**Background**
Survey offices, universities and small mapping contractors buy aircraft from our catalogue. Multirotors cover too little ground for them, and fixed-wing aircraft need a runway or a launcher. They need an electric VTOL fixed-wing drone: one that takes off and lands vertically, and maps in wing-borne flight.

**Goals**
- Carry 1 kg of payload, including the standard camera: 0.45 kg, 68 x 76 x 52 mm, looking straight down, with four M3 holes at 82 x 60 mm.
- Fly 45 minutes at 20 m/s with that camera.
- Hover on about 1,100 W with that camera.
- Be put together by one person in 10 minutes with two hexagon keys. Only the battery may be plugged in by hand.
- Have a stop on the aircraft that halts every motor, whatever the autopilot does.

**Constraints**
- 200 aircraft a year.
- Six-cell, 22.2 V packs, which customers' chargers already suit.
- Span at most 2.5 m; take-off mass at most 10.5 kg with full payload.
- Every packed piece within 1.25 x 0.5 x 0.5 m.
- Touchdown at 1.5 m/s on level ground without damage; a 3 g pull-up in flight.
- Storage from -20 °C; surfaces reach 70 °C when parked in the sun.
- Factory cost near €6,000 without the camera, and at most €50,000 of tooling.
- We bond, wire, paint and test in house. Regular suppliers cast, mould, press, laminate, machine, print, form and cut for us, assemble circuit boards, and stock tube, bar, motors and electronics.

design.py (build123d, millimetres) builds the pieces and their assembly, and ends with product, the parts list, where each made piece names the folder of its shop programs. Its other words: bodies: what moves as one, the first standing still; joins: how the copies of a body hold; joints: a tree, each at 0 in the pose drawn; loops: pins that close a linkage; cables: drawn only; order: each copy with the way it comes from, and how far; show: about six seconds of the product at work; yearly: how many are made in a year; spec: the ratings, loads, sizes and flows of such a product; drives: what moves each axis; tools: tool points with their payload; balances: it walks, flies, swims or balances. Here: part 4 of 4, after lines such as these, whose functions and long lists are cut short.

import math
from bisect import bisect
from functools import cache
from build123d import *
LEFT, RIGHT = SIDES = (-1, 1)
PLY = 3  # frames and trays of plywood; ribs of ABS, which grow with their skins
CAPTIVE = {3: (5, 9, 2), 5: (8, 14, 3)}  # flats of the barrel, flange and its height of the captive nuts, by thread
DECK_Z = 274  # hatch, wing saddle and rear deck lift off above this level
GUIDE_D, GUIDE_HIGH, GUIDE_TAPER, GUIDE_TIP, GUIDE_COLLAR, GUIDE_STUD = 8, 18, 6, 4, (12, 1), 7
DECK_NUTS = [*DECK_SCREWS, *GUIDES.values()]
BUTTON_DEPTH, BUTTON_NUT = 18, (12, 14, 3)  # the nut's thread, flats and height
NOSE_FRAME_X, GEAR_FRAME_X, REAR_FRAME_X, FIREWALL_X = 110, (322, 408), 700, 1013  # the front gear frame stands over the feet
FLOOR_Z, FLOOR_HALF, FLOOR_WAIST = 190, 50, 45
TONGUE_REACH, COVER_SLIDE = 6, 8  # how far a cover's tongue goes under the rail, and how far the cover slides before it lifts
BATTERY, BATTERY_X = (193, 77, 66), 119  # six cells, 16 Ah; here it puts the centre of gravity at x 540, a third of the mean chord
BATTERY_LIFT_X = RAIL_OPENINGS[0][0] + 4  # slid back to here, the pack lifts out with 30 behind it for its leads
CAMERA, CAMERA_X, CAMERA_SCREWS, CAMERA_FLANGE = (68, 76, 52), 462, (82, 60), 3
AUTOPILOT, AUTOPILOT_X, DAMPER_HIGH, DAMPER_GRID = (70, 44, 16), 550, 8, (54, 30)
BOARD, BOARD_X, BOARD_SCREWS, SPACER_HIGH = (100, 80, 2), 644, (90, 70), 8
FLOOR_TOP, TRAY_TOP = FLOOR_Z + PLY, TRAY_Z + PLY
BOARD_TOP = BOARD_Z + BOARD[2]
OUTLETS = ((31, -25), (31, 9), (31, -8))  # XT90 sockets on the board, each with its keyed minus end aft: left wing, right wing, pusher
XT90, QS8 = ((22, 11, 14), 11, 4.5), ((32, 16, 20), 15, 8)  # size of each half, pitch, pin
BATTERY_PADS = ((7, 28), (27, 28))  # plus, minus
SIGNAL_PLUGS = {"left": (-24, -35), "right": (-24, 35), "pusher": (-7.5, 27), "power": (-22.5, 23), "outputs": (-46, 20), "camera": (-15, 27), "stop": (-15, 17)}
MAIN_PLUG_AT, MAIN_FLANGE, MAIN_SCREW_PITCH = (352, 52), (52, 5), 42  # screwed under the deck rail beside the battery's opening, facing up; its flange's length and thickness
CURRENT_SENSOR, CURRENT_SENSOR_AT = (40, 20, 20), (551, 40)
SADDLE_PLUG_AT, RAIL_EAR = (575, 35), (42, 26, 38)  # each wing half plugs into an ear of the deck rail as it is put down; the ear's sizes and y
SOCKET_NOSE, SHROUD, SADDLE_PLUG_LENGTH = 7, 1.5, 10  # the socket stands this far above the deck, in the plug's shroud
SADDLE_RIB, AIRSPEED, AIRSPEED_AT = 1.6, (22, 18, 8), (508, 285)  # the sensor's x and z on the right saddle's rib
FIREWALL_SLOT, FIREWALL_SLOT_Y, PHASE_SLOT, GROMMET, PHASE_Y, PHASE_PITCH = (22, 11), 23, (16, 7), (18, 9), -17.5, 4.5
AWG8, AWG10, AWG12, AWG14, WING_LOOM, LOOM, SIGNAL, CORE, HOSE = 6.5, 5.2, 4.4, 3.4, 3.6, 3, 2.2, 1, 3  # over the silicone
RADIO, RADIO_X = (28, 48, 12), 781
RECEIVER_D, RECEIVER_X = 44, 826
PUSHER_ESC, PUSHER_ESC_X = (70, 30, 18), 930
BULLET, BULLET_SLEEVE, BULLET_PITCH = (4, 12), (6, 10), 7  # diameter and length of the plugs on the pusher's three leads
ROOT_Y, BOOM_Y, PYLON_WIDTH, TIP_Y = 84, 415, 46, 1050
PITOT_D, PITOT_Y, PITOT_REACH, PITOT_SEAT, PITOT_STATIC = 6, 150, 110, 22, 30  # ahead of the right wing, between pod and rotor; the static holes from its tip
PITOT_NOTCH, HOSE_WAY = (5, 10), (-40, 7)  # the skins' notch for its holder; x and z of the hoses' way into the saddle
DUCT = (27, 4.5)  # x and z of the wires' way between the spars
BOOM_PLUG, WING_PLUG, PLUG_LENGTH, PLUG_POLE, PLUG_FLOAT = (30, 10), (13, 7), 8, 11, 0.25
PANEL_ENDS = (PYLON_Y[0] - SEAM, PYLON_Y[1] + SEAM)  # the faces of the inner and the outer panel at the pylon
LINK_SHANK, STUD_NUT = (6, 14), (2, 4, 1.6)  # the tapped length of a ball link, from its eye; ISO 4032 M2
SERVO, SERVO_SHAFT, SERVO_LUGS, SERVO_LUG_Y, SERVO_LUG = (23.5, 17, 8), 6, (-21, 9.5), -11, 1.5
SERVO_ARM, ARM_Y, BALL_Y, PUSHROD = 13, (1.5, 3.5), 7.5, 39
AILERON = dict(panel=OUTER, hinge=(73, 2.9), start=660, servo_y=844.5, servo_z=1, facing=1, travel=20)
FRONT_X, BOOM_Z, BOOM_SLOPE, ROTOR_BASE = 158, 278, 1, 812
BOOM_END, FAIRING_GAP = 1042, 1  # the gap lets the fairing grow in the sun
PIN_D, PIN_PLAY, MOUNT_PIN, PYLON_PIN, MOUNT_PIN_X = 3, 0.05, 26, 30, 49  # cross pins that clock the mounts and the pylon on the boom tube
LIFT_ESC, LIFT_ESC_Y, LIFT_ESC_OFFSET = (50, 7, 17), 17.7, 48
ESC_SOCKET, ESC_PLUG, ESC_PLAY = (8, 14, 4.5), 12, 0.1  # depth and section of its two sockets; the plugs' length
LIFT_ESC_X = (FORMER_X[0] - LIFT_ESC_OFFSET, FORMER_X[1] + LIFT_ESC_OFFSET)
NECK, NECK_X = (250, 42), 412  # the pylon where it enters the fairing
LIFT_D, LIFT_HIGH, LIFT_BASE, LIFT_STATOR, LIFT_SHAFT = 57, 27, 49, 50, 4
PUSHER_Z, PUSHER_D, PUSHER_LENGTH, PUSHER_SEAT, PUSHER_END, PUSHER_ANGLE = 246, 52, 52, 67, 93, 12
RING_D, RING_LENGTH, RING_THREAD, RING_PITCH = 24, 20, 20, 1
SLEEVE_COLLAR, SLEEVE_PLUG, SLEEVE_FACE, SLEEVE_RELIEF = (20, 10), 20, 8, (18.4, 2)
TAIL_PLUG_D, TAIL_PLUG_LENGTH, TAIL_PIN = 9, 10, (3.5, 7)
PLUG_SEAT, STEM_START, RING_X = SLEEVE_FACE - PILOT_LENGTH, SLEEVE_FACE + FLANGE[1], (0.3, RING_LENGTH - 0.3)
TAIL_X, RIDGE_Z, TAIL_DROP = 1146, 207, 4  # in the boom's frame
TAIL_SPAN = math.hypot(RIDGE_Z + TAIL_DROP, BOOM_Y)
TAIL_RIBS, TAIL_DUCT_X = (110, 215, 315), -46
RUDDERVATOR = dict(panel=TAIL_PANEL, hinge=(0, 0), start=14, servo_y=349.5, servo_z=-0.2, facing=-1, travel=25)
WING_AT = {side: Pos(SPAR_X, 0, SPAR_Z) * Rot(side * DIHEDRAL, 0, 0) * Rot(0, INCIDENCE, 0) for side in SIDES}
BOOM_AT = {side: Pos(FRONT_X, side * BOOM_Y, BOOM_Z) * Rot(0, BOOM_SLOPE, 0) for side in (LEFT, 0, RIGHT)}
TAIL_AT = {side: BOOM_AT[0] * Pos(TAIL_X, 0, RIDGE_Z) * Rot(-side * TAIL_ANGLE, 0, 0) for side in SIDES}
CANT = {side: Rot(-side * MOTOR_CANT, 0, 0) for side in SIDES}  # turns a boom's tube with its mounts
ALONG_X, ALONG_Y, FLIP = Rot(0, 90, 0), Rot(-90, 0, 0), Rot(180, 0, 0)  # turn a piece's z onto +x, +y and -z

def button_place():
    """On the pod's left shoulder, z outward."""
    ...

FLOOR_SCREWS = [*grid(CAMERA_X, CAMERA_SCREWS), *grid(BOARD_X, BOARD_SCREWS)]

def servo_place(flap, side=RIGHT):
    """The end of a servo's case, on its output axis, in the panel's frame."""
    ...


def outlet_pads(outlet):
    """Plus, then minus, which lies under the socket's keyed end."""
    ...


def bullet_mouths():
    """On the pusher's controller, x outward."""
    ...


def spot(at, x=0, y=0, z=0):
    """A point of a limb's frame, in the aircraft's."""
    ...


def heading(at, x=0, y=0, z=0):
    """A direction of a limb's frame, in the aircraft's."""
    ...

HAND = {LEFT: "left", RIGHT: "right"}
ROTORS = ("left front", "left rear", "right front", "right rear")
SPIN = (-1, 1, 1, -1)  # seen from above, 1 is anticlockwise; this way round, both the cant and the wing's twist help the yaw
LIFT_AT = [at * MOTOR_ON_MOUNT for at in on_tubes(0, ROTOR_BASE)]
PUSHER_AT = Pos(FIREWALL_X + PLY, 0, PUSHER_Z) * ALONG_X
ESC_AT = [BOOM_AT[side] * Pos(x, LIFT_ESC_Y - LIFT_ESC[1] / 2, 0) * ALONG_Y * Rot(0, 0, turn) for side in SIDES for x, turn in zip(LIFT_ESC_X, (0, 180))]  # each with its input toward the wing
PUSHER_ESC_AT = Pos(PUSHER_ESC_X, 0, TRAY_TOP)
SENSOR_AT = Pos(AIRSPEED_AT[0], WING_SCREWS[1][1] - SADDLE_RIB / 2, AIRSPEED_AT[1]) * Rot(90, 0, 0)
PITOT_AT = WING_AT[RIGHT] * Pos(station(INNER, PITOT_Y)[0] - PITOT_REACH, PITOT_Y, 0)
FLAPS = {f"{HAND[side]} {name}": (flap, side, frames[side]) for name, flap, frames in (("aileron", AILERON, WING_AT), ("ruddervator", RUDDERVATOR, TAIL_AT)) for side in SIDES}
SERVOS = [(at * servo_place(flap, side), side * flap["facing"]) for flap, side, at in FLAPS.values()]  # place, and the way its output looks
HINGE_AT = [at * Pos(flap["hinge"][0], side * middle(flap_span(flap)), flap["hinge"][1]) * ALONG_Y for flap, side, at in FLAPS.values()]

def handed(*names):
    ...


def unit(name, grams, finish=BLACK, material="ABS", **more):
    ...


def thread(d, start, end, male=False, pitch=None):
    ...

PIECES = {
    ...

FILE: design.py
    "Deck sleeve": unit("flanged compression limiter for M5, 7.5 x 5", 1.4, "stainless steel", "stainless steel"),
    "Deck nut": unit("flanged captive nut M5 with hexagon barrel", 2, "zinc steel", "steel", threads=[thread(5, (0, 0, PLY), (0, 0, -CAPTIVE[5][2]))]),
    "Guide pin": unit(f"tapered locating pin {GUIDE_D} x {GUIDE_HIGH} with collar and M5 stud", 7, "stainless steel", "stainless steel", threads=[thread(5, (0, 0, -GUIDE_STUD), (0, 0, 0), male=True)]),
    "Floor nut": unit("flanged captive nut M3 with hexagon barrel", 1, "zinc steel", "steel", threads=[thread(3, (0, 0, PLY), (0, 0, -CAPTIVE[3][2]))]),
    # Deck and lock screws, which are undone in the field, have a nylon patch; every other screw and plain nut takes threadlocker.
    "Deck screw": {"bought": "ISO4762 M5x12"},
    "Gear screw": {"bought": "ISO7380 M4x8"},
    "Cleat bolt": {"bought": "ISO10642 M4x25"},
    "Cleat washer": {"bought": "ISO7089 M4"},
    "Cleat nut": {"bought": "ISO10511 M4"},
    "Main plug screw": {"bought": "ISO7380 M3x8"},
    "Camera screw": {"bought": "ISO4762 M3x8"},
    "Board screw": {"bought": "ISO7380 M3x16"},
    "Pusher screw": {"bought": "ISO4762 M4x8"},
    "Pusher washer": {"bought": "ISO7089 M8", "finish": "blackened steel"},
    "Pusher nut": {"bought": "ISO7040 M8", "finish": "blackened steel"},
    "Lock screw": {"bought": "ISO4762 M3x5"},
    "Mount pin": {"bought": f"ISO2338 {PIN_D}x{MOUNT_PIN}", "finish": "stainless steel"},
    "Pylon pin": {"bought": f"ISO2338 {PIN_D}x{PYLON_PIN}", "finish": "stainless steel"},
    "Clamp insert": {"bought": "INSERT M3x6"},
    "Clamp screw": {"bought": "ISO4762 M3x12"},
    "Cover insert": {"bought": "INSERT M2x3"},
    "Cover screw": {"bought": "ISO7045 M2x6"},
    "Tail O-ring": {"bought": "ORING 14x1.5"},
    "Motor screw": {"bought": "ISO4762 M3x10"},
    "Propeller screw": {"bought": "ISO7380 M3x10", "finish": "blackened steel"},
    "Servo insert": {"bought": "INSERT M2x3"},
    "Servo screw": {"bought": "ISO7045 M2x6"},
    "Link nut": {"bought": "ISO4032 M2"},
    "Pushrod": {"bought": f"ROD M2x{PUSHROD - 2 * LINK_SHANK[0]}"},
}
PIECES["Tail sleeve"]["threads"] = [thread(RING_THREAD, (SLEEVE_FACE, 0, 0), (SLEEVE_RELIEF[1], 0, 0), male=True, pitch=RING_PITCH)]
PIECES["Tail ring"]["threads"] = [thread(RING_THREAD, (RING_X[0], 0, 0), (SLEEVE_FACE, 0, 0), pitch=RING_PITCH)]


# ---------------------------------------------------------------- bodies, joints and drives


def copies(name, k=0, count=1):
    """The copies of a piece that belong to the k-th side, rotor or servo."""
    return [f"{name}-{k * count + i + 1}" for i in range(count)]


def copy(name, k=0):
    return f"{name}-{k + 1}"


def hinge(name, on, moves, at, **more):
    """About the z of a place."""
    return {"name": name, "type": "hinge", "on": on, "moves": moves, "at": [*spot(at)], "axis": heading(at, z=1), **more}


LIFT_PROPS = [copy("Lift propeller CCW" if spin > 0 else "Lift propeller CW", k // 2) for k, spin in enumerate(SPIN)]
SURFACES = [copy(name) for name in handed("Aileron", "Ruddervator")]
BODIES = {"airframe": ["Pod shell left-1"], "pusher": ["Pusher motor bell-1", "Pusher propeller-1", "Pusher washer-1", "Pusher nut-1"]}
JOINTS, LOOPS = [hinge("pusher", "airframe", "pusher", PUSHER_AT)], []
# The motors give 0.024 N m an ampere. At its peak torque the pusher gives 39 N, and each lift rotor 38 N; with the full payload a front rotor hovers at 0.57 N m.
DRIVES = [{"joint": "pusher", "by": ["Pusher motor windings-1", "Pusher motor bell-1"], "rated": 0.9, "peak": 1.4, "speed": 8000 * 6}]
for k, name in enumerate(f"{place} rotor" for place in ROTORS):
    BODIES[name] = [copy("Lift motor bell", k), LIFT_PROPS[k], copy("Propeller cap", k), *copies("Propeller screw", k, 2)]
    JOINTS.append(hinge(name, "airframe", name, LIFT_AT[k]))
    DRIVES.append({"joint": name, "by": [copy("Lift motor windings", k), copy("Lift motor bell", k)], "rated": 0.65, "peak": 0.9, "speed": 7000 * 6})
for k, (name, (flap, _, _)) in enumerate(FLAPS.items()):
    arm, link, (at, way) = f"{name} servo", f"{name} pushrod", SERVOS[k]
    on_arm, on_horn = (at * Pos(x, way * BALL_Y, -SERVO_ARM) * ALONG_Y for x in (0, PUSHROD))
    BODIES[name] = [SURFACES[k], copy("Link ball", 2 * k + 1), copy("Link nut", 2 * k + 1)]
    BODIES[arm] = [copy("Servo output", k), copy("Link ball", 2 * k), copy("Link nut", 2 * k)]
    BODIES[link] = [copy("Pushrod", k), *copies("Link eye", k, 2)]
    JOINTS += [hinge(name, "airframe", name, HINGE_AT[k], range=[-flap["travel"], flap["travel"]]), hinge(arm, "airframe", arm, at * ALONG_Y), hinge(link, arm, link, on_arm)]
    LOOPS.append({"between": [link, name], "at": [*spot(on_horn)], "axis": heading(on_horn, z=1)})
    DRIVES.append({"joint": name, "by": [copy("Servo case", k), copy("Servo output", k)], "rated": 0.15, "peak": 0.45, "speed": 400})


# ---------------------------------------------------------------- joins


def joined(how, one, *others):
    return [[one, other, how] for other in others]


def glued(one, *others):
    return joined("glue", one, *others)


FRAMES = ["Nose frame-1", "Front gear frame-1", "Rear gear frame-1", "Rear frame-1"]
KEEL = ["Front keel strip-1", "Rear keel strip-1"]
SHELLS = [copy(name) for name in handed("Pod shell")]
POD_JOINS = [
    *glued("Equipment floor-1", *FRAMES, *copies("Floor nut", 0, len(FLOOR_SCREWS)), *copies("Autopilot damper", 0, 4)),
    *glued("Equipment floor-1", *copies("Battery strap", 0, 2)),
    *glued("Deck rail-1", *FRAMES, "Firewall-1", "Button post-1"),
    *glued("Deck rail-1", *copies("Deck nut", 0, len(DECK_NUTS)), *copies("Saddle socket", 0, 2)),  # in a jig, the mate of the one that sets the saddle's plugs to its guide holes
    *glued("Gear plate-1", *FRAMES[1:3]),
    *[[copy("Gear cleat", k), frame, "glue"] for k, frame in enumerate(FRAMES[1:3])],
    *glued("Battery-1", "Battery handle-1"),
    *glued("Rear tray-1", "Rear frame-1", "Firewall-1", "Ventral fin-1"),
    *glued("Firewall-1", "Lead grommet-1"),
    *glued("Rear tray-1", "Radio-1", "Pusher controller-1"),  # on foam tape, which peels off
    *glued("Deck rail-1", "Satellite receiver-1"),  # on foam tape
    *glued("Equipment floor-1", "Current sensor-1"),  # on foam tape
    *glued("Wing saddle right-1", "Airspeed sensor-1"),  # on foam tape
    *glued(*SHELLS),
    *[join for shell in SHELLS for join in glued(shell, *FRAMES, *KEEL, "Nose strip-1", "Deck rail-1", "Ventral fin-1", "Chin scoop-1", "Camera bezel-1")],
    *glued("Nose frame-1", "Battery bumper-1"),
    *glued("Hatch frame-1", "Battery hatch-1", "Hatch well-1", "Cover tongue-1"),
    *glued("Deck frame-1", "Rear deck-1", "Deck well-1", "Cover tongue-2"),
    *glued("Hatch well-1", "Deck sleeve-5"),
    *glued("Deck well-1", "Deck sleeve-6"),
    *glued("Inner edge strip right-1", "Pitot tube-1"),
    *glued("Camera bezel-1", "Camera window-1"),
    *glued("Gear bow-1", *copies("Strut pad", 0, 2)),
    *glued("Ventral fin-1", "Fin pad-1"),
    *glued("Autopilot-1", *copies("Autopilot damper", 0, 4)),
    *joined("solder", "Distribution board-1", *copies("Outlet socket", 0, 3)),
    *[[copy("Outlet plug", k), copy("Outlet socket", k), "press"] for k in range(3)],  # held by their sprung contacts, and pulled by hand
    ["Main plug-1", "Main socket-1", "press"],  # held by its sprung contacts, and pulled by hand
    *joined("press", "Pusher controller-1", *copies("Pusher bullet", 0, 3)),  # held by their sprung pins, with the grommet's grip on the leads behind them
    *joined("tie", "Battery-1", *copies("Battery strap", 0, 2)),  # closed by hook and loop
]


def boom_strips(k):
    return [*(copy(name, k) for name in handed("Front boom strip", "Rear boom strip")), *copies("Middle boom strip", k, 4)]


def side_joins(k):
    """Wing, boom and tail of the left (0) or right side. Skins and ribs make a sleeve that is fast to the spars at its root rib alone."""
    my, own = lambda name: copy(name, k), lambda name: copy(f"{name} {HAND[SIDES[k]]}")
    inner, outer = [my(f"Inner {name} rib") for name in ("root", "middle", "end")], [my(f"Outer {name} rib") for name in ("root", "middle", "aileron")]
    formers, edge = (my("Front former"), my("Rear former")), [own(f"{name} edge strip") for name in ("Inner", "Middle", "Outer")]
    return [
        *glued(own("Wing saddle"), my("Saddle plug"), copy("Deck sleeve", k), copy("Deck sleeve", k + 2)),
        *glued(my("Inner main spar"), own("Wing saddle"), "Main dihedral joiner-1", inner[0]),
        *glued(my("Inner rear spar"), own("Wing saddle"), "Rear dihedral joiner-1", inner[0]),
        *glued(own("Inner top skin"), own("Inner bottom skin"), *inner, edge[0]),
        *glued(own("Inner bottom skin"), *inner, edge[0]),
        *glued(inner[0], own("Wing saddle")),
        *glued(inner[2], my("Lock tongue"), my("Boom socket")),
        *glued(outer[0], copy("Lock tongue", k + 2), my("Wing plug")),
        *glued(my("Outer main spar"), outer[0], my("Tip spar")),
        *glued(my("Outer rear spar"), outer[0]),
        *glued(own("Outer top skin"), own("Outer bottom skin"), *outer, *edge[1:], my("Servo rib"), own("Aileron spar"), own("Wing tip")),
        *glued(own("Outer bottom skin"), *outer, *edge[1:], my("Servo rib"), own("Aileron spar"), own("Wing tip")),
        *glued(own("Aileron spar"), my("Hinge wire")),  # in the outer knuckle alone
        *joined("press", my("Servo rib"), *copies("Servo insert", k, 2)),  # knurled and melted in
        *glued(own("Pylon"), my("Boom plug"), my("Wing socket"), my("Boom top fairing")),
        *joined("press", own("Pylon"), *copies("Clamp insert", k, 4)),  # knurled and melted in
        *glued(my("Boom tube"), my("Front motor mount"), my("Rear motor mount"), *formers, own("Pylon"), my("Pylon pin"), *copies("Mount pin", k, 2)),
        *glued(my("Tail tube"), my("Rear motor mount"), my("Tail sleeve")),
        *glued(my("Boom top fairing"), my("Boom bottom fairing"), *formers, *boom_strips(k)),  # to the formers with elastic glue, since ABS grows more than carbon
        *glued(my("Boom bottom fairing"), *formers, *boom_strips(k)),
        *[join for j in (2 * k, 2 * k + 1) for join in joined("snap", copy("Lift controller", j), copy("Controller plug", j), copy("Phase plug", j))],
        *[[former, controller, "glue"] for former, controller in zip(formers, copies("Lift controller", k, 2))],  # on foam tape, which peels off
        *[join for end, former in enumerate(formers) for join in joined("press", former, *copies("Cover insert", 2 * k + end, 2))],  # knurled and melted in
        *glued(my("Tail sleeve"), my("Tail socket")),
        *glued(my("Tail stem"), my("Tail plug"), own("Tail root")),
        *glued(my("Tail spar"), own("Tail root"), own("Tail panel"), "Ridge dowel-1"),
        *glued(own("Tail panel"), own("Tail root"), copy("Hinge wire", k + 2)),
        *joined("press", own("Tail panel"), *copies("Servo insert", k + 2, 2)),  # knurled and melted in
    ]


# ---------------------------------------------------------------- order of assembly

UP, DOWN, FORE, AFT = [0, 0, 1], [0, 0, -1], [-1, 0, 0], [1, 0, 0]


def put(names, way=None, travel=None):
    step = {"put": [names] if isinstance(names, str) else list(names)}
    return {**step, "from": way, "travel": travel} if way else step


def group(name, steps, way=None, travel=None):
    """Built aside, then put in."""
    return [{"group": name, "steps": steps}, put(f"@{name}", way, travel)]


def cover_steps(name, shell, frame, well, k, slide):
    steps = [put(frame), put(copy("Cover tongue", k), DOWN, 20), put(well, UP, 20), put(copy("Deck sleeve", 4 + k), UP, 35), put(shell, UP, 70)]
    return [{"group": name, "steps": steps}, {"put": [f"@{name}"], "path": [[slide * COVER_SLIDE, 0, 0], [0, 0, 80]]}, put(copy("Deck screw", 4 + k), UP, 50)]


def servo_steps(k, lid):
    """The k-th servo goes in from below; its pushrod goes on from the side."""
    at, way = SERVOS[k]
    below, name = heading(at, z=-1), [*FLAPS][k]
    link = [put(copy("Pushrod", k)), *[put([copy("Link eye", 2 * k + end), copy("Link ball", 2 * k + end)], heading(at, x=2 * end - 1), 12) for end in (0, 1)]]
    return [
        put([copy("Servo case", k), copy("Servo output", k)], below, 25),
        put(lid, below, 25),
        put(copies("Servo screw", k, 2), below, 15),
        *group(f"{name} link", link, heading(at, y=way), 8),
        put(copies("Link nut", k, 2), heading(at, y=-way), 4),
    ]


def centre_wing_steps(k):
    """The spars are bonded in a jig that holds them parallel."""
    side, my = SIDES[k], lambda name: copy(name, k)
    out, inboard, up, down, fore = (heading(WING_AT[side], *way) for way in ((0, side, 0), (0, -side, 0), UP, DOWN, FORE))
    end_rib = [put(my("Inner end rib")), put([my("Lock tongue"), my("Boom socket")], inboard, 25)]
    air_data = [put("Pitot tube-1", fore, 35), {"put": ["Airspeed sensor-1"], "path": [[0, -3, 0], [0, 0, -30]]}] if side == RIGHT else []
    return [
        put(copy(f"Wing saddle {HAND[side]}")),
        put(my("Saddle plug"), DOWN, 20),
        put([copy("Deck sleeve", k), copy("Deck sleeve", k + 2)], UP, 60),
        put([my("Inner main spar"), my("Inner rear spar")], out, 100),
        put(my("Inner root rib"), out, 360),
        put(my("Inner middle rib"), out, 205),
        *group(f"{HAND[side]} end rib", end_rib, out, 60),
        put(copy(f"Inner edge strip {HAND[side]}"), fore, 25),
        *air_data,
        put(copy(f"Inner bottom skin {HAND[side]}"), down, 30),
        put(copy(f"Inner top skin {HAND[side]}"), up, 40),
    ]


def outer_wing_steps(k):
    side, my, own = SIDES[k], lambda name: copy(name, k), lambda name: copy(f"{name} {HAND[SIDES[k]]}")
    out, up, down, fore, aft = (heading(WING_AT[side], *way) for way in ((0, side, 0), UP, DOWN, FORE, AFT))
    return [
        put(my("Outer root rib")),
        put([copy("Lock tongue", k + 2), my("Wing plug")], out, 25),
        put([my("Outer main spar"), my("Outer rear spar")], out, 320),
        put(my("Outer middle rib"), out, 520),
        put(my("Outer aileron rib"), out, 420),
        put(my("Tip spar"), out, 60),
        *group(f"{HAND[side]} servo rib", [put(my("Servo rib")), put(copies("Servo insert", k, 2), down, 12)], out, 230),
        put(own("Middle edge strip"), fore, 20),
        put(own("Outer edge strip"), fore, 20),
        put(own("Outer bottom skin"), down, 30),
        put(own("Aileron spar"), up, 20),
        put(own("Outer top skin"), up, 30),
        put(own("Aileron"), aft, 50),
        put(my("Hinge wire"), out, 400),
        put(own("Wing tip"), out, 20),
        *servo_steps(k, own("Wing servo cover")),
    ]

def boom_steps(k):
    side, my = SIDES[k], lambda name: copy(name, k)
    fore, aft, up, down = (heading(BOOM_AT[side], *way) for way in (FORE, AFT, UP, DOWN))
    below = heading(BOOM_AT[side] * CANT[side], *DOWN)
    plugs = [{"put": [copy(name, j)], "path": [heading(ESC_AT[j], x=end * (ESC_SOCKET[0] + 1)), heading(BOOM_AT[side], z=-35)]} for j in (2 * k, 2 * k + 1) for name, end in (("Controller plug", 1), ("Phase plug", -1))]
    pylon = [put(copy(f"Pylon {HAND[side]}")), put(copies("Clamp insert", k, 4), down, 15), put(my("Boom plug"), heading(WING_AT[side], y=-side), 15), put(my("Wing socket"), heading(WING_AT[side], y=side), 15)]
    motors = [put([copy(f"Lift motor {part}", j) for part in ("base", "windings", "bell")] + copies("Lift motor bearing", j, 2), heading(LIFT_AT[j], z=1), 30) for j in (2 * k, 2 * k + 1)]
    return [
        put(my("Boom tube")),
        put(my("Front former"), fore, 110),
        put(my("Rear former"), aft, 110),
        put(my("Front motor mount"), fore, 40),
        put(my("Rear motor mount"), aft, 40),
        put(copies("Mount pin", k, 2), below, 30),
        put(my("Tail tube"), aft, 35),
        *group(f"{HAND[side]} sleeve", [put(my("Tail sleeve")), put(my("Tail socket"), aft, 25)], aft, 30),
        put(copies("Cover insert", k, 4), down, 15),
        put(my("Boom top fairing"), up, 40),
        *group(f"{HAND[side]} pylon", pylon, up, 30),
        put(my("Pylon pin"), below, 35),
        put(copies("Boom clamp", k, 2), down, 25),
        put(copies("Clamp screw", k, 4), down, 25),
        put(boom_strips(k), down, 25),
        put(my("Boom bottom fairing"), down, 40),
        put(copies("Lift controller", k, 2), down, 35),
        *plugs,
        *motors,
        put(copies("Motor screw", k, 8), heading(LIFT_AT[2 * k], z=-1), 30),
        put([my("Front controller cover"), my("Rear controller cover")], down, 20),
        put(copies("Cover screw", k, 4), down, 15),
    ]


def tail_steps(k):
    side, my, own = SIDES[k], lambda name: copy(name, k), lambda name: copy(f"{name} {HAND[SIDES[k]]}")
    ridge, down, fore, aft = (heading(TAIL_AT[side], *way) for way in ((0, -side, 0), DOWN, FORE, AFT))
    stem = [put(my("Tail stem")), put(my("Tail plug"), fore, 15), put(my("Tail O-ring"), aft, 25), put(my("Tail ring"), aft, 40)]
    return [
        put(own("Tail root")),
        put(my("Tail spar"), ridge, 85),
        put(own("Tail panel"), ridge, 375),
        put(copies("Servo insert", k + 2, 2), down, 15),
        put(own("Ruddervator"), aft, 20),
        put(copy("Hinge wire", k + 2), ridge, 410),
        *group(f"{HAND[side]} stem", stem, fore, 25),
        *servo_steps(k + 2, own("Tail servo cover")),
    ]


def propeller_steps(k):
    up = heading(LIFT_AT[k], z=1)
    return [put(LIFT_PROPS[k], up, 20), put(copy("Propeller cap", k), up, 15), put(copies("Propeller screw", k, 2), up, 20)]


PUSHER_UNIT = ["Pusher motor base-1", "Pusher motor windings-1", *copies("Pusher motor bearing", 0, 2), "Pusher motor bell-1"]
ORDER = [
    put("Gear plate-1"),
    put(copies("Gear cleat", 0, 2), UP, 20),
    put(copies("Cleat bolt", 0, 4), DOWN, 30),
    put(copies("Cleat washer", 0, 4), UP, 15),
    put(copies("Cleat nut", 0, 4), UP, 15),
    put("Front gear frame-1", FORE, 15),
    put("Rear gear frame-1", AFT, 15),
    *group("floor", [put("Equipment floor-1"), put(copies("Floor nut", 0, len(FLOOR_SCREWS)), DOWN, 10), put("Current sensor-1", UP, 15)], UP, 100),
    *group("nose frame", [put("Nose frame-1"), put("Battery bumper-1", AFT, 10)], FORE, 20),
    put("Rear frame-1", AFT, 15),
    put("Rear tray-1", UP, 60),
    *group("firewall", [put("Firewall-1"), put(PUSHER_UNIT, AFT, 20), put("Lead grommet-1", FORE, 10), put(copies("Pusher screw", 0, 4), FORE, 20)], AFT, 20),
    *group("rail", [
        put("Deck rail-1"),
        put([*copies("Deck nut", 0, len(DECK_NUTS)), *copies("Saddle socket", 0, 2), "Main plug-1"], DOWN, 25),
        put([*copies("Guide pin", 0, 2), *copies("Main plug screw", 0, 2)], UP, 15),
    ], UP, 30),
    put(KEEL, DOWN, 15),
    put(SHELLS[0], [0, -1, 0], 90),
    put("Nose strip-1", [0, 1, 0], 30),
    put(SHELLS[1], [0, 1, 0], 90),
    *group("fin", [put("Ventral fin-1"), put("Fin pad-1", DOWN, 10)], DOWN, 50),
    put("Chin scoop-1", DOWN, 30),
    *group("window", [put("Camera bezel-1"), put("Camera window-1", UP, 10)], DOWN, 20),
    *group("bow", [put("Gear bow-1"), put(copies("Strut pad", 0, 2), DOWN, 10)], DOWN, 20),
    put(copies("Gear screw", 0, 4), DOWN, 20),
    put(["Pusher controller-1", "Radio-1", "Satellite receiver-1", "Camera-1", *copies("Autopilot damper", 0, 4), *copies("Board spacer", 0, 4)], UP, 120),
    {"put": copies("Pusher bullet", 0, 3), "path": [[BULLET[1] + 1, 0, 0], [0, 0, 60]]},
    *group("button", [put("Button post-1"), put("Arming button-1", heading(button_place(), z=1), 25), {"put": ["Button nut-1"], "path": [heading(button_place(), z=-BUTTON_DEPTH + 2), [25, 0, 0]]}], UP, 15),
    put(["Autopilot-1", *copies("Camera screw", 0, 4)], UP, 100),
    {"group": "board", "steps": [put("Distribution board-1"), put(copies("Outlet socket", 0, 3), UP, 15)]},
    {"put": ["@board"], "path": [[0, 0, 20], [3, 0, 0], [0, 0, 80]]},
    put([*copies("Board screw", 0, 4), *copies("Outlet plug", 0, 3)], UP, 100),
    *cover_steps("rear deck", "Rear deck-1", "Deck frame-1", "Deck well-1", 1, 1),
    *group("centre wing", [
        *centre_wing_steps(0),
        put(["Main dihedral joiner-1", "Rear dihedral joiner-1"], heading(WING_AT[LEFT], y=1), 150),
        *group("right centre wing", centre_wing_steps(1), heading(WING_AT[RIGHT], y=1), 150),
    ], UP, 60),
    put(copies("Deck screw", 0, 4), UP, 70),
    *[step for k, side in enumerate(SIDES) for step in (
        *group(f"{HAND[side]} boom", boom_steps(k), heading(WING_AT[side], y=side), 60),
        put(copy("Lock screw", k), heading(WING_AT[side], z=1), 25),
        *group(f"{HAND[side]} outer wing", outer_wing_steps(k), heading(WING_AT[side], y=side), 200),
        put(copy("Lock screw", k + 2), heading(WING_AT[side], z=1), 25),
    )],
    *group("tail", [
        *group("left tail half", tail_steps(0)),
        put("Ridge dowel-1", heading(TAIL_AT[LEFT], y=1), 40),
        *group("right tail half", tail_steps(1), heading(TAIL_AT[RIGHT], y=1), 45),
    ], heading(BOOM_AT[0], x=1), 35),  # both pilots are in before the rings take their threads; these are screwed up by turns
    *[step for k in range(4) for step in propeller_steps(k)],
    put("Pusher propeller-1", AFT, 35),
    put("Pusher washer-1", AFT, 25),
    put("Pusher nut-1", AFT, 25),
    {"group": "pack", "steps": [put("Battery-1"), put("Battery handle-1", UP, 50)]},
    {"put": ["@pack"], "path": [[BATTERY_LIFT_X - BATTERY_X, 0, 0], [0, 0, 100]]},
    {"put": copies("Battery strap", 0, 2), "in_place": "threaded"},
    put("Main socket-1", UP, 25),
    *cover_steps("hatch", "Battery hatch-1", "Hatch frame-1", "Hatch well-1", 0, -1),
]


# ---------------------------------------------------------------- wiring

RED, DARK, GREY, PALE = "red rubber", "black rubber", "grey rubber", "white rubber"


def lead(d, finish, *corners):
    """A cable along straight runs, its corners rounded to a little over three diameters."""
    points = [Vector(corner) for corner in corners]
    ways = [(b - a).normalized() for a, b in zip(points, points[1:])]
    through = [(points[0], ways[0])]
    for corner, before, after in zip(points[1:], ways, ways[1:]):
        reach = max(3.3 * d * math.tan(math.radians(before.get_angle(after)) / 2), 1.5)
        through += [(corner - before * reach, before), (corner + after * reach, after)]
    return {"d": d, "finish": finish, "through": [["airframe", [*point], [*way]] for point, way in (*through, (points[-1], ways[-1]))]}


def cores(colours, *corners):
    """Thin wires side by side."""
    points, beside, offsets = [Vector(corner) for corner in corners], Vector(1, 1, 1), []
    for k in range(len(points)):
        way = (points[min(k + 1, len(points) - 1)] - points[max(k - 1, 0)]).normalized()
        beside = (beside - way * beside.dot(way)).normalized()
        offsets.append(beside * CORE)
    return [lead(CORE, colour, *(point + offset * (k - (len(colours) - 1) / 2) for point, offset in zip(points, offsets))) for k, colour in enumerate(colours)]


def servo_lead(*corners):
    """Minus, plus and signal."""
    return cores((DARK, RED, PALE), *corners)


def throttle_lead(*corners):
    """The pulse and its return."""
    return cores((DARK, PALE), *corners)


def twisted(d, lay, bend, starts, *corners):
    """Plus and minus, each from its own corners, then twisted about a line that lies in one upright plane."""
    line, pair = FilletPolyline(*corners, radius=bend), []
    steps = 4 * round(line.length / lay)
    for start, pole, colour in zip(starts, (1, -1), (RED, DARK)):
        cable = lead(d, colour, *start, Vector(corners[0]) + Vector(0, 0, pole * d / 2))
        for k in range(1, steps + 1):
            at, way = line @ (k / steps), line % (k / steps)
            out = way.cross(Vector(0, pole, 0)).rotate(Axis((0, 0, 0), way), 90 * k)
            cable["through"].append(["airframe", [*(at + out * d / 2)], [*(way + way.cross(out) * math.pi * d / lay).normalized()]])
        pair.append(cable)
    return pair


def on_board(at, z=BOARD_TOP):
    return BOARD_X + at[0], at[1], z


def socket(column, side, z=FLOOR_TOP + DAMPER_HIGH + AUTOPILOT[2] - 4):
    """One of the autopilot's eight."""
    return AUTOPILOT_X + 15 * (column - 1.5), side * 13, z


def arch(start, end, z):
    return start, (*start[:2], z), (*end[:2], z), end


def outlet_tops(k):
    """Where plus and minus leave the k-th outlet's plug."""
    return [on_board(pad, BOARD_TOP + 2 * XT90[0][2]) for pad in outlet_pads(OUTLETS[k])]


def saddle_pole(side, x, way, y=0):
    """On the back of a saddle's plug (way 1), or of its socket."""
    return SADDLE_PLUG_AT[0] + x, side * (SADDLE_PLUG_AT[1] + y), DECK_Z + way * (SADDLE_PLUG_LENGTH if way > 0 else PLUG_LENGTH)


def supply_leads():
    """Battery to board, board to pusher."""
    (x, y), long, (sensor_x, sensor_y) = MAIN_PLUG_AT, QS8[0][2], CURRENT_SENSOR_AT
    (plus, minus), side_y = (x + pole * QS8[1] / 2 for pole in (-1, 1)), 48
    pack = lambda x, y_out: [(BATTERY_X + BATTERY[0], y_out, 240), *arch((x, y_out, 240), (x, y, DECK_Z + long), DECK_Z + long + 22)]
    sensor = lambda way, more=0: (sensor_x + way * (CURRENT_SENSOR[0] / 2 + more), sensor_y, FLOOR_TOP + CURRENT_SENSOR[2] / 2)
    esc_x, esc_z, run = PUSHER_ESC_X - PUSHER_ESC[0] / 2, TRAY_TOP + PUSHER_ESC[2] / 2, OUTLETS[2][1]
    rises = [(top, (*top[:2], 250 + pole * AWG12 / 2)) for top, pole in zip(outlet_tops(2), (1, -1))]
    return [
        lead(AWG8, RED, *pack(plus, -10)),
        lead(AWG8, DARK, *pack(minus, -25)),
        lead(AWG8, RED, (plus, y, DECK_Z - long), (plus, side_y, 202), (500, side_y, 202), sensor(-1, 8), sensor(-1)),
        lead(AWG8, RED, sensor(1), sensor(1, 9), (610, side_y, 226), (626, side_y, 226), on_board(BATTERY_PADS[0], 226), on_board(BATTERY_PADS[0])),
        lead(AWG8, DARK, (minus, y, DECK_Z - long), (minus, side_y, 217), (540, side_y, 220), (590, side_y, 234), (640, side_y, 234), on_board(BATTERY_PADS[1], 234), on_board(BATTERY_PADS[1])),
        *twisted(AWG12, 60, 22, rises, (REAR_FRAME_X, run, 250), (712, run, 250), (745, run, 205), (838, run, 205), (878, run, esc_z), (esc_x, run, esc_z)),
        *[lead(AWG12, DARK, *(spot(PUSHER_ESC_AT * at, BULLET_SLEEVE[1] + more) for more in (0, 9)), *((FIREWALL_X + more, PHASE_Y, PUSHER_Z + pole * PHASE_PITCH) for more in (-9, PLY + 8))) for at, pole in zip(bullet_mouths(), (-1, 0, 1))],
    ]


def signal_leads():
    """In pod and saddle, and the pitot tube's two hoses."""
    board, esc_x = lambda name, z=BOARD_TOP: on_board(SIGNAL_PLUGS[name], z), PUSHER_ESC_X - PUSHER_ESC[0] / 2
    camera_x, (sensor_x, sensor_y) = CAMERA_X + CAMERA[0] / 2, CURRENT_SENSOR_AT
    under = lambda side: [(SADDLE_PLUG_AT[0] - 5, side * 20, 240), saddle_pole(side, -5, -2.6, -15), saddle_pole(side, -5, -1.8, -1.5), saddle_pole(side, -5, -1, -1.5)]
    over = lambda side, x: [saddle_pole(side, x, 2, -18), saddle_pole(side, x, 2, -1.5), saddle_pole(side, x, 1, -1.5)]
    hoses, nipples = [], PITOT_REACH + PITOT_SEAT + 5
    for pole in (-1, 1):
        way, port = lambda y: spot(WING_AT[RIGHT], HOSE_WAY[0] + pole * HOSE / 2, y, HOSE_WAY[1]), spot(SENSOR_AT, pole * HOSE / 2, AIRSPEED[1] / 2, AIRSPEED[2] / 2)
        hoses.append(lead(HOSE, "clear", *(spot(PITOT_AT, x, pole * HOSE / 2) for x in (nipples, nipples + 8)), way(PITOT_Y + pole * HOSE / 2), (port.X, port.Y, way(port.Y).Z), port))
    return [
        *hoses,
        lead(SIGNAL, GREY, board("pusher"), board("pusher", 240), (690, 20, 240), (esc_x - 50, 8, 242), (esc_x - 15, 8, 234), (esc_x, 8, 234)),
        lead(LOOM, GREY, *arch(socket(3, RIGHT), board("power"), 230)),
        lead(LOOM, GREY, *arch(socket(3, LEFT), board("outputs"), 224.5)),
        lead(SIGNAL, GREY, board("camera"), board("camera", 236), (camera_x + 20, 32, 236), (camera_x, 32, 236)),
        lead(SIGNAL, GREY, socket(0, RIGHT), socket(0, RIGHT, 232), (camera_x, 13, 232)),
        lead(SIGNAL, GREY, *arch(socket(1, RIGHT), (sensor_x - 8, sensor_y - 4, FLOOR_TOP + CURRENT_SENSOR[2]), 226)),
        lead(SIGNAL, GREY, socket(2, LEFT), socket(2, LEFT, 234), (640, 0.5, 234), (REAR_FRAME_X, 0.5, 234), (RADIO_X - RADIO[0] / 2 - 20, 6, 231), (RADIO_X - RADIO[0] / 2, 6, 231)),
        lead(SIGNAL, GREY, socket(1, LEFT), socket(1, LEFT, 244), (620, -2, 258), (790, 0, 258), (790, 0, 280), (RECEIVER_X - RECEIVER_D / 2, 0, 280)),
        lead(SIGNAL, GREY, socket(2, RIGHT), socket(2, RIGHT, 232), *under(RIGHT)),
        lead(SIGNAL, GREY, spot(SENSOR_AT, AIRSPEED[0] / 2, 0, AIRSPEED[2] / 2), spot(SENSOR_AT, 20, 0, AIRSPEED[2] / 2), (554, 17, 285), *over(RIGHT, -5)),
        lead(LOOM, GREY, board("stop"), board("stop", 229), (612, -12, 229), (612, -12, 266), (665, -22, 266), (690, -26, 277), spot(button_place(), z=-BUTTON_DEPTH - 10.5), spot(button_place(), z=-BUTTON_DEPTH)),
    ]


def side_leads(k):
    """From the board through the saddle's plug and the wing to a boom's controllers and motors, and to the two servos of that side."""
    side, leads = SIDES[k], []
    wing = lambda x, y, z=0: spot(WING_AT[side], DUCT[0] + x, side * y, DUCT[1] + z)
    boom, tail = lambda *at: spot(BOOM_AT[side], *at), lambda x, y, z: spot(TAIL_AT[side], x, side * y, z)
    plug, loom = (PANEL_ENDS[0] - PLUG_LENGTH, PANEL_ENDS[0] + PLUG_LENGTH), on_board(SIGNAL_PLUGS[HAND[side]])
    plus, minus = (arch(top, saddle_pole(side, pole * PLUG_POLE, -1), 248.5) for top, pole in zip(outlet_tops(k), (1, -1)))
    leads += [
        lead(AWG10, RED, *plus),
        lead(AWG10, DARK, *minus[:2], (620, side * 46, minus[1][2]), *minus[2:]),
        lead(WING_LOOM, GREY, loom, (*loom[:2], 222), (SADDLE_PLUG_AT[0], side * 24, 236), saddle_pole(side, 0, -2.8, -11), saddle_pole(side, 0, -1.8), saddle_pole(side, 0, -1)),
    ]
    for pole, d, colour in ((1, AWG10, RED), (0, WING_LOOM, GREY), (-1, AWG10, DARK)):
        start, wide, close = saddle_pole(side, pole * PLUG_POLE, 1), pole * PLUG_POLE, pole * PLUG_POLE / 2
        leads.append(lead(d, colour, start, (*start[:2], wing(wide, SADDLE_PLUG_AT[1], 2).Z), wing(wide, 62), wing(close, 82), wing(close, 340), wing(wide, 370), wing(wide, plug[0])))
    for end, way in enumerate((-1, 1)):
        near, far = (LIFT_ESC_X[end] + sign * way * (LIFT_ESC[0] / 2 + ESC_PLUG - ESC_SOCKET[0]) for sign in (-1, 1))
        for pole, colour in ((-1, DARK), (0, None), (1, RED)):
            z, x, turn = 4 * pole, pole * (PLUG_POLE - 1), plug[1] + 17.5 + way * (2 - 3.5 * pole)
            run = (wing(x, plug[1], way * 1.7), wing(x, turn, way * 1.7), boom(NECK_X + way * 26, side * (turn - BOOM_Y), 21.5 + 2.5 * pole), boom(NECK_X + way * 62, 15.5, 24 + z), boom(NECK_X + way * (84 + z), 15.5, z), boom(NECK_X + way * 125, LIFT_ESC_Y, z), boom(near, LIFT_ESC_Y, z))
            leads += [lead(AWG14, colour, *run)] if pole else throttle_lead(*run)
            arm = [spot(LIFT_AT[2 * k + end] * Rot(0, 0, 90 + way * (36 + 13 * pole)), LIFT_BASE / 2, 0, 2), heading(LIFT_AT[2 * k + end], x=-way * 14)]
            leads.append(lead(AWG14, DARK, boom(far, LIFT_ESC_Y, z), boom(far + way * 15, LIFT_ESC_Y, z), arm[0] + Vector(*arm[1]), arm[0]))
    aileron, rudder = (servo_place(flap).position for flap in (AILERON, RUDDERVATOR))
    return [
        *leads,
        *servo_lead(wing(0, plug[1], 2), wing(0, PANEL_ENDS[1] - PLUG_LENGTH, 2)),
        *servo_lead(wing(0, PANEL_ENDS[1] + PLUG_LENGTH), wing(0, 700), wing(0, 790, aileron.Z - DUCT[1]), wing(0, aileron.Y - SERVO[1], aileron.Z - DUCT[1])),
        *servo_lead(wing(0, plug[1], -2), wing(0, plug[1] + 9, -2), boom(NECK_X + 18, -9, 19), boom(NECK_X + 62, -15.5, 21), boom(NECK_X + 84, -15.5, 0), boom(NECK_X + 125, -LIFT_ESC_Y, 0), boom(ROTOR_BASE - 60, -LIFT_ESC_Y, 0), boom(ROTOR_BASE - 20, -LIFT_ESC_Y, -7), boom(ROTOR_BASE + 10, -LIFT_ESC_Y, -7), boom(ROTOR_BASE + 28, 0, -9), boom(ROTOR_BASE + 56, 0, 0), boom(BOOM_END + PLUG_SEAT - TAIL_PLUG_LENGTH, 0, 0)),
        *servo_lead(boom(BOOM_END + PLUG_SEAT + TAIL_PLUG_LENGTH, 0, 0), boom(TAIL_X + TAIL_DUCT_X, 0, -3), tail(TAIL_DUCT_X, TAIL_SPAN - 18, 0), tail(TAIL_DUCT_X, rudder.Y + SERVO[1], 0)),
    ]


product = {
    "name": "Electric VTOL fixed-wing mapping drone",
    "yearly": 200,
    "pieces": PIECES,
    "bodies": BODIES,
    "joins": [*POD_JOINS, *side_joins(0), *side_joins(1), *[[*map(copy, handed(name)), "glue"] for name in ("Wing saddle", "Tail panel")]],
    "joints": JOINTS,
    "loops": LOOPS,
    "drives": DRIVES,
    "tools": [{"on": "Camera-1", "at": [CAMERA_X, 0, FLOOR_Z], "payload_kg": 1}],  # the rating of the bay, which includes the camera
    "balances": True,
    # Rails. 22.2 V from the battery (240 A) through the QS8 plug, which is the isolator, 8 AWG and the current sensor to the board: 50 A in hover, 208 A with all five motors at their peak.
    #   Behind the inlet every branch has a fuse of its own, so no fault of a motor, a servo or the camera takes the autopilot's supply.
    #   5 V 3 A from either of two converters (2 A fuse and a diode each): autopilot, and through it radio, satellite receiver, air data and current sensors; the stop's buffer and lamp.
    #   7.4 V 5 A from a third (4 A fuse): the four servos, 1.1 A each at stall. 22.2 V behind a 0.75 A fuse: the camera, which the autopilot triggers by a lead of its own.
    # Lift motors, 37.5 A each at their peak: a 45 A controller each, in the boom; a wing's 80 A fuse, XT90, 10 AWG pair, saddle plug, boom plug and 14 AWG pair.
    #   Its latched input plug has four poles: plus, minus, the throttle pulse and the pulse's return. Three phase leads end in a latched plug of their own.
    # Pusher, 58 A: an 80 A controller on the rear tray; 60 A fuse, XT90, twisted 12 AWG pair and a two-core throttle lead; three phase leads through the motor's base and the firewall, each with an 80 A bullet.
    # Servos: the autopilot's outputs through the board, the wing's loom, the saddle plug and the boom plug, then the wing plug or the tail plug.
    #   A loom has ten cores on 3 A contacts: two throttles with a return each, two servo pulses, and 7.4 V and ground for each servo.
    #   The controllers' inputs are opto-isolated, and the returns meet battery minus only on the board, so no motor current takes them.
    #   The right saddle plug's other four poles take the air data sensor, so the wing lifts off with no lead to undo.
    # Stop: the arming button stands on the pod, and latches. The board's buffer passes the five throttle pulses only while it is pressed in; released, unplugged or cut off, no controller gets a pulse,
    #   whatever the autopilot does. Its two contacts lie in parallel, each on two cores of its own, so one broken core stops nothing in flight. The autopilot reads it, and won't arm if it was in at power-up.
    #   The radio has a kill command too. There are no brakes or encoders.
    "cables": [*supply_leads(), *signal_leads(), *side_leads(0), *side_leads(1)],
    "order": ORDER,
    "show": [
        {"move": {"left aileron": 20, "right aileron": -20, "left ruddervator": 25, "right ruddervator": 25}, "seconds": 0.6},
        {"move": {"left aileron": -20, "right aileron": 20, "left ruddervator": -25, "right ruddervator": -25}, "seconds": 0.8},
        {"move": {**{name: 0 for name in FLAPS}, **{f"{place} rotor": spin * 1440 for place, spin in zip(ROTORS, SPIN)}}, "seconds": 1.8},
        {"move": {"pusher": 1080, **{f"{place} rotor": spin * 2520 for place, spin in zip(ROTORS, SPIN)}}, "seconds": 1.4, "steady": True},
        {"move": {"pusher": 2520, "left aileron": 12, "right aileron": -12, "left ruddervator": -12, "right ruddervator": -12}, "seconds": 1.4, "steady": True},
    ],
    "spec": {
        "grams": 7800,
        "size": [None, 2200, None],
        "volts": 22.2,
        "watts": 1100,
    },
}
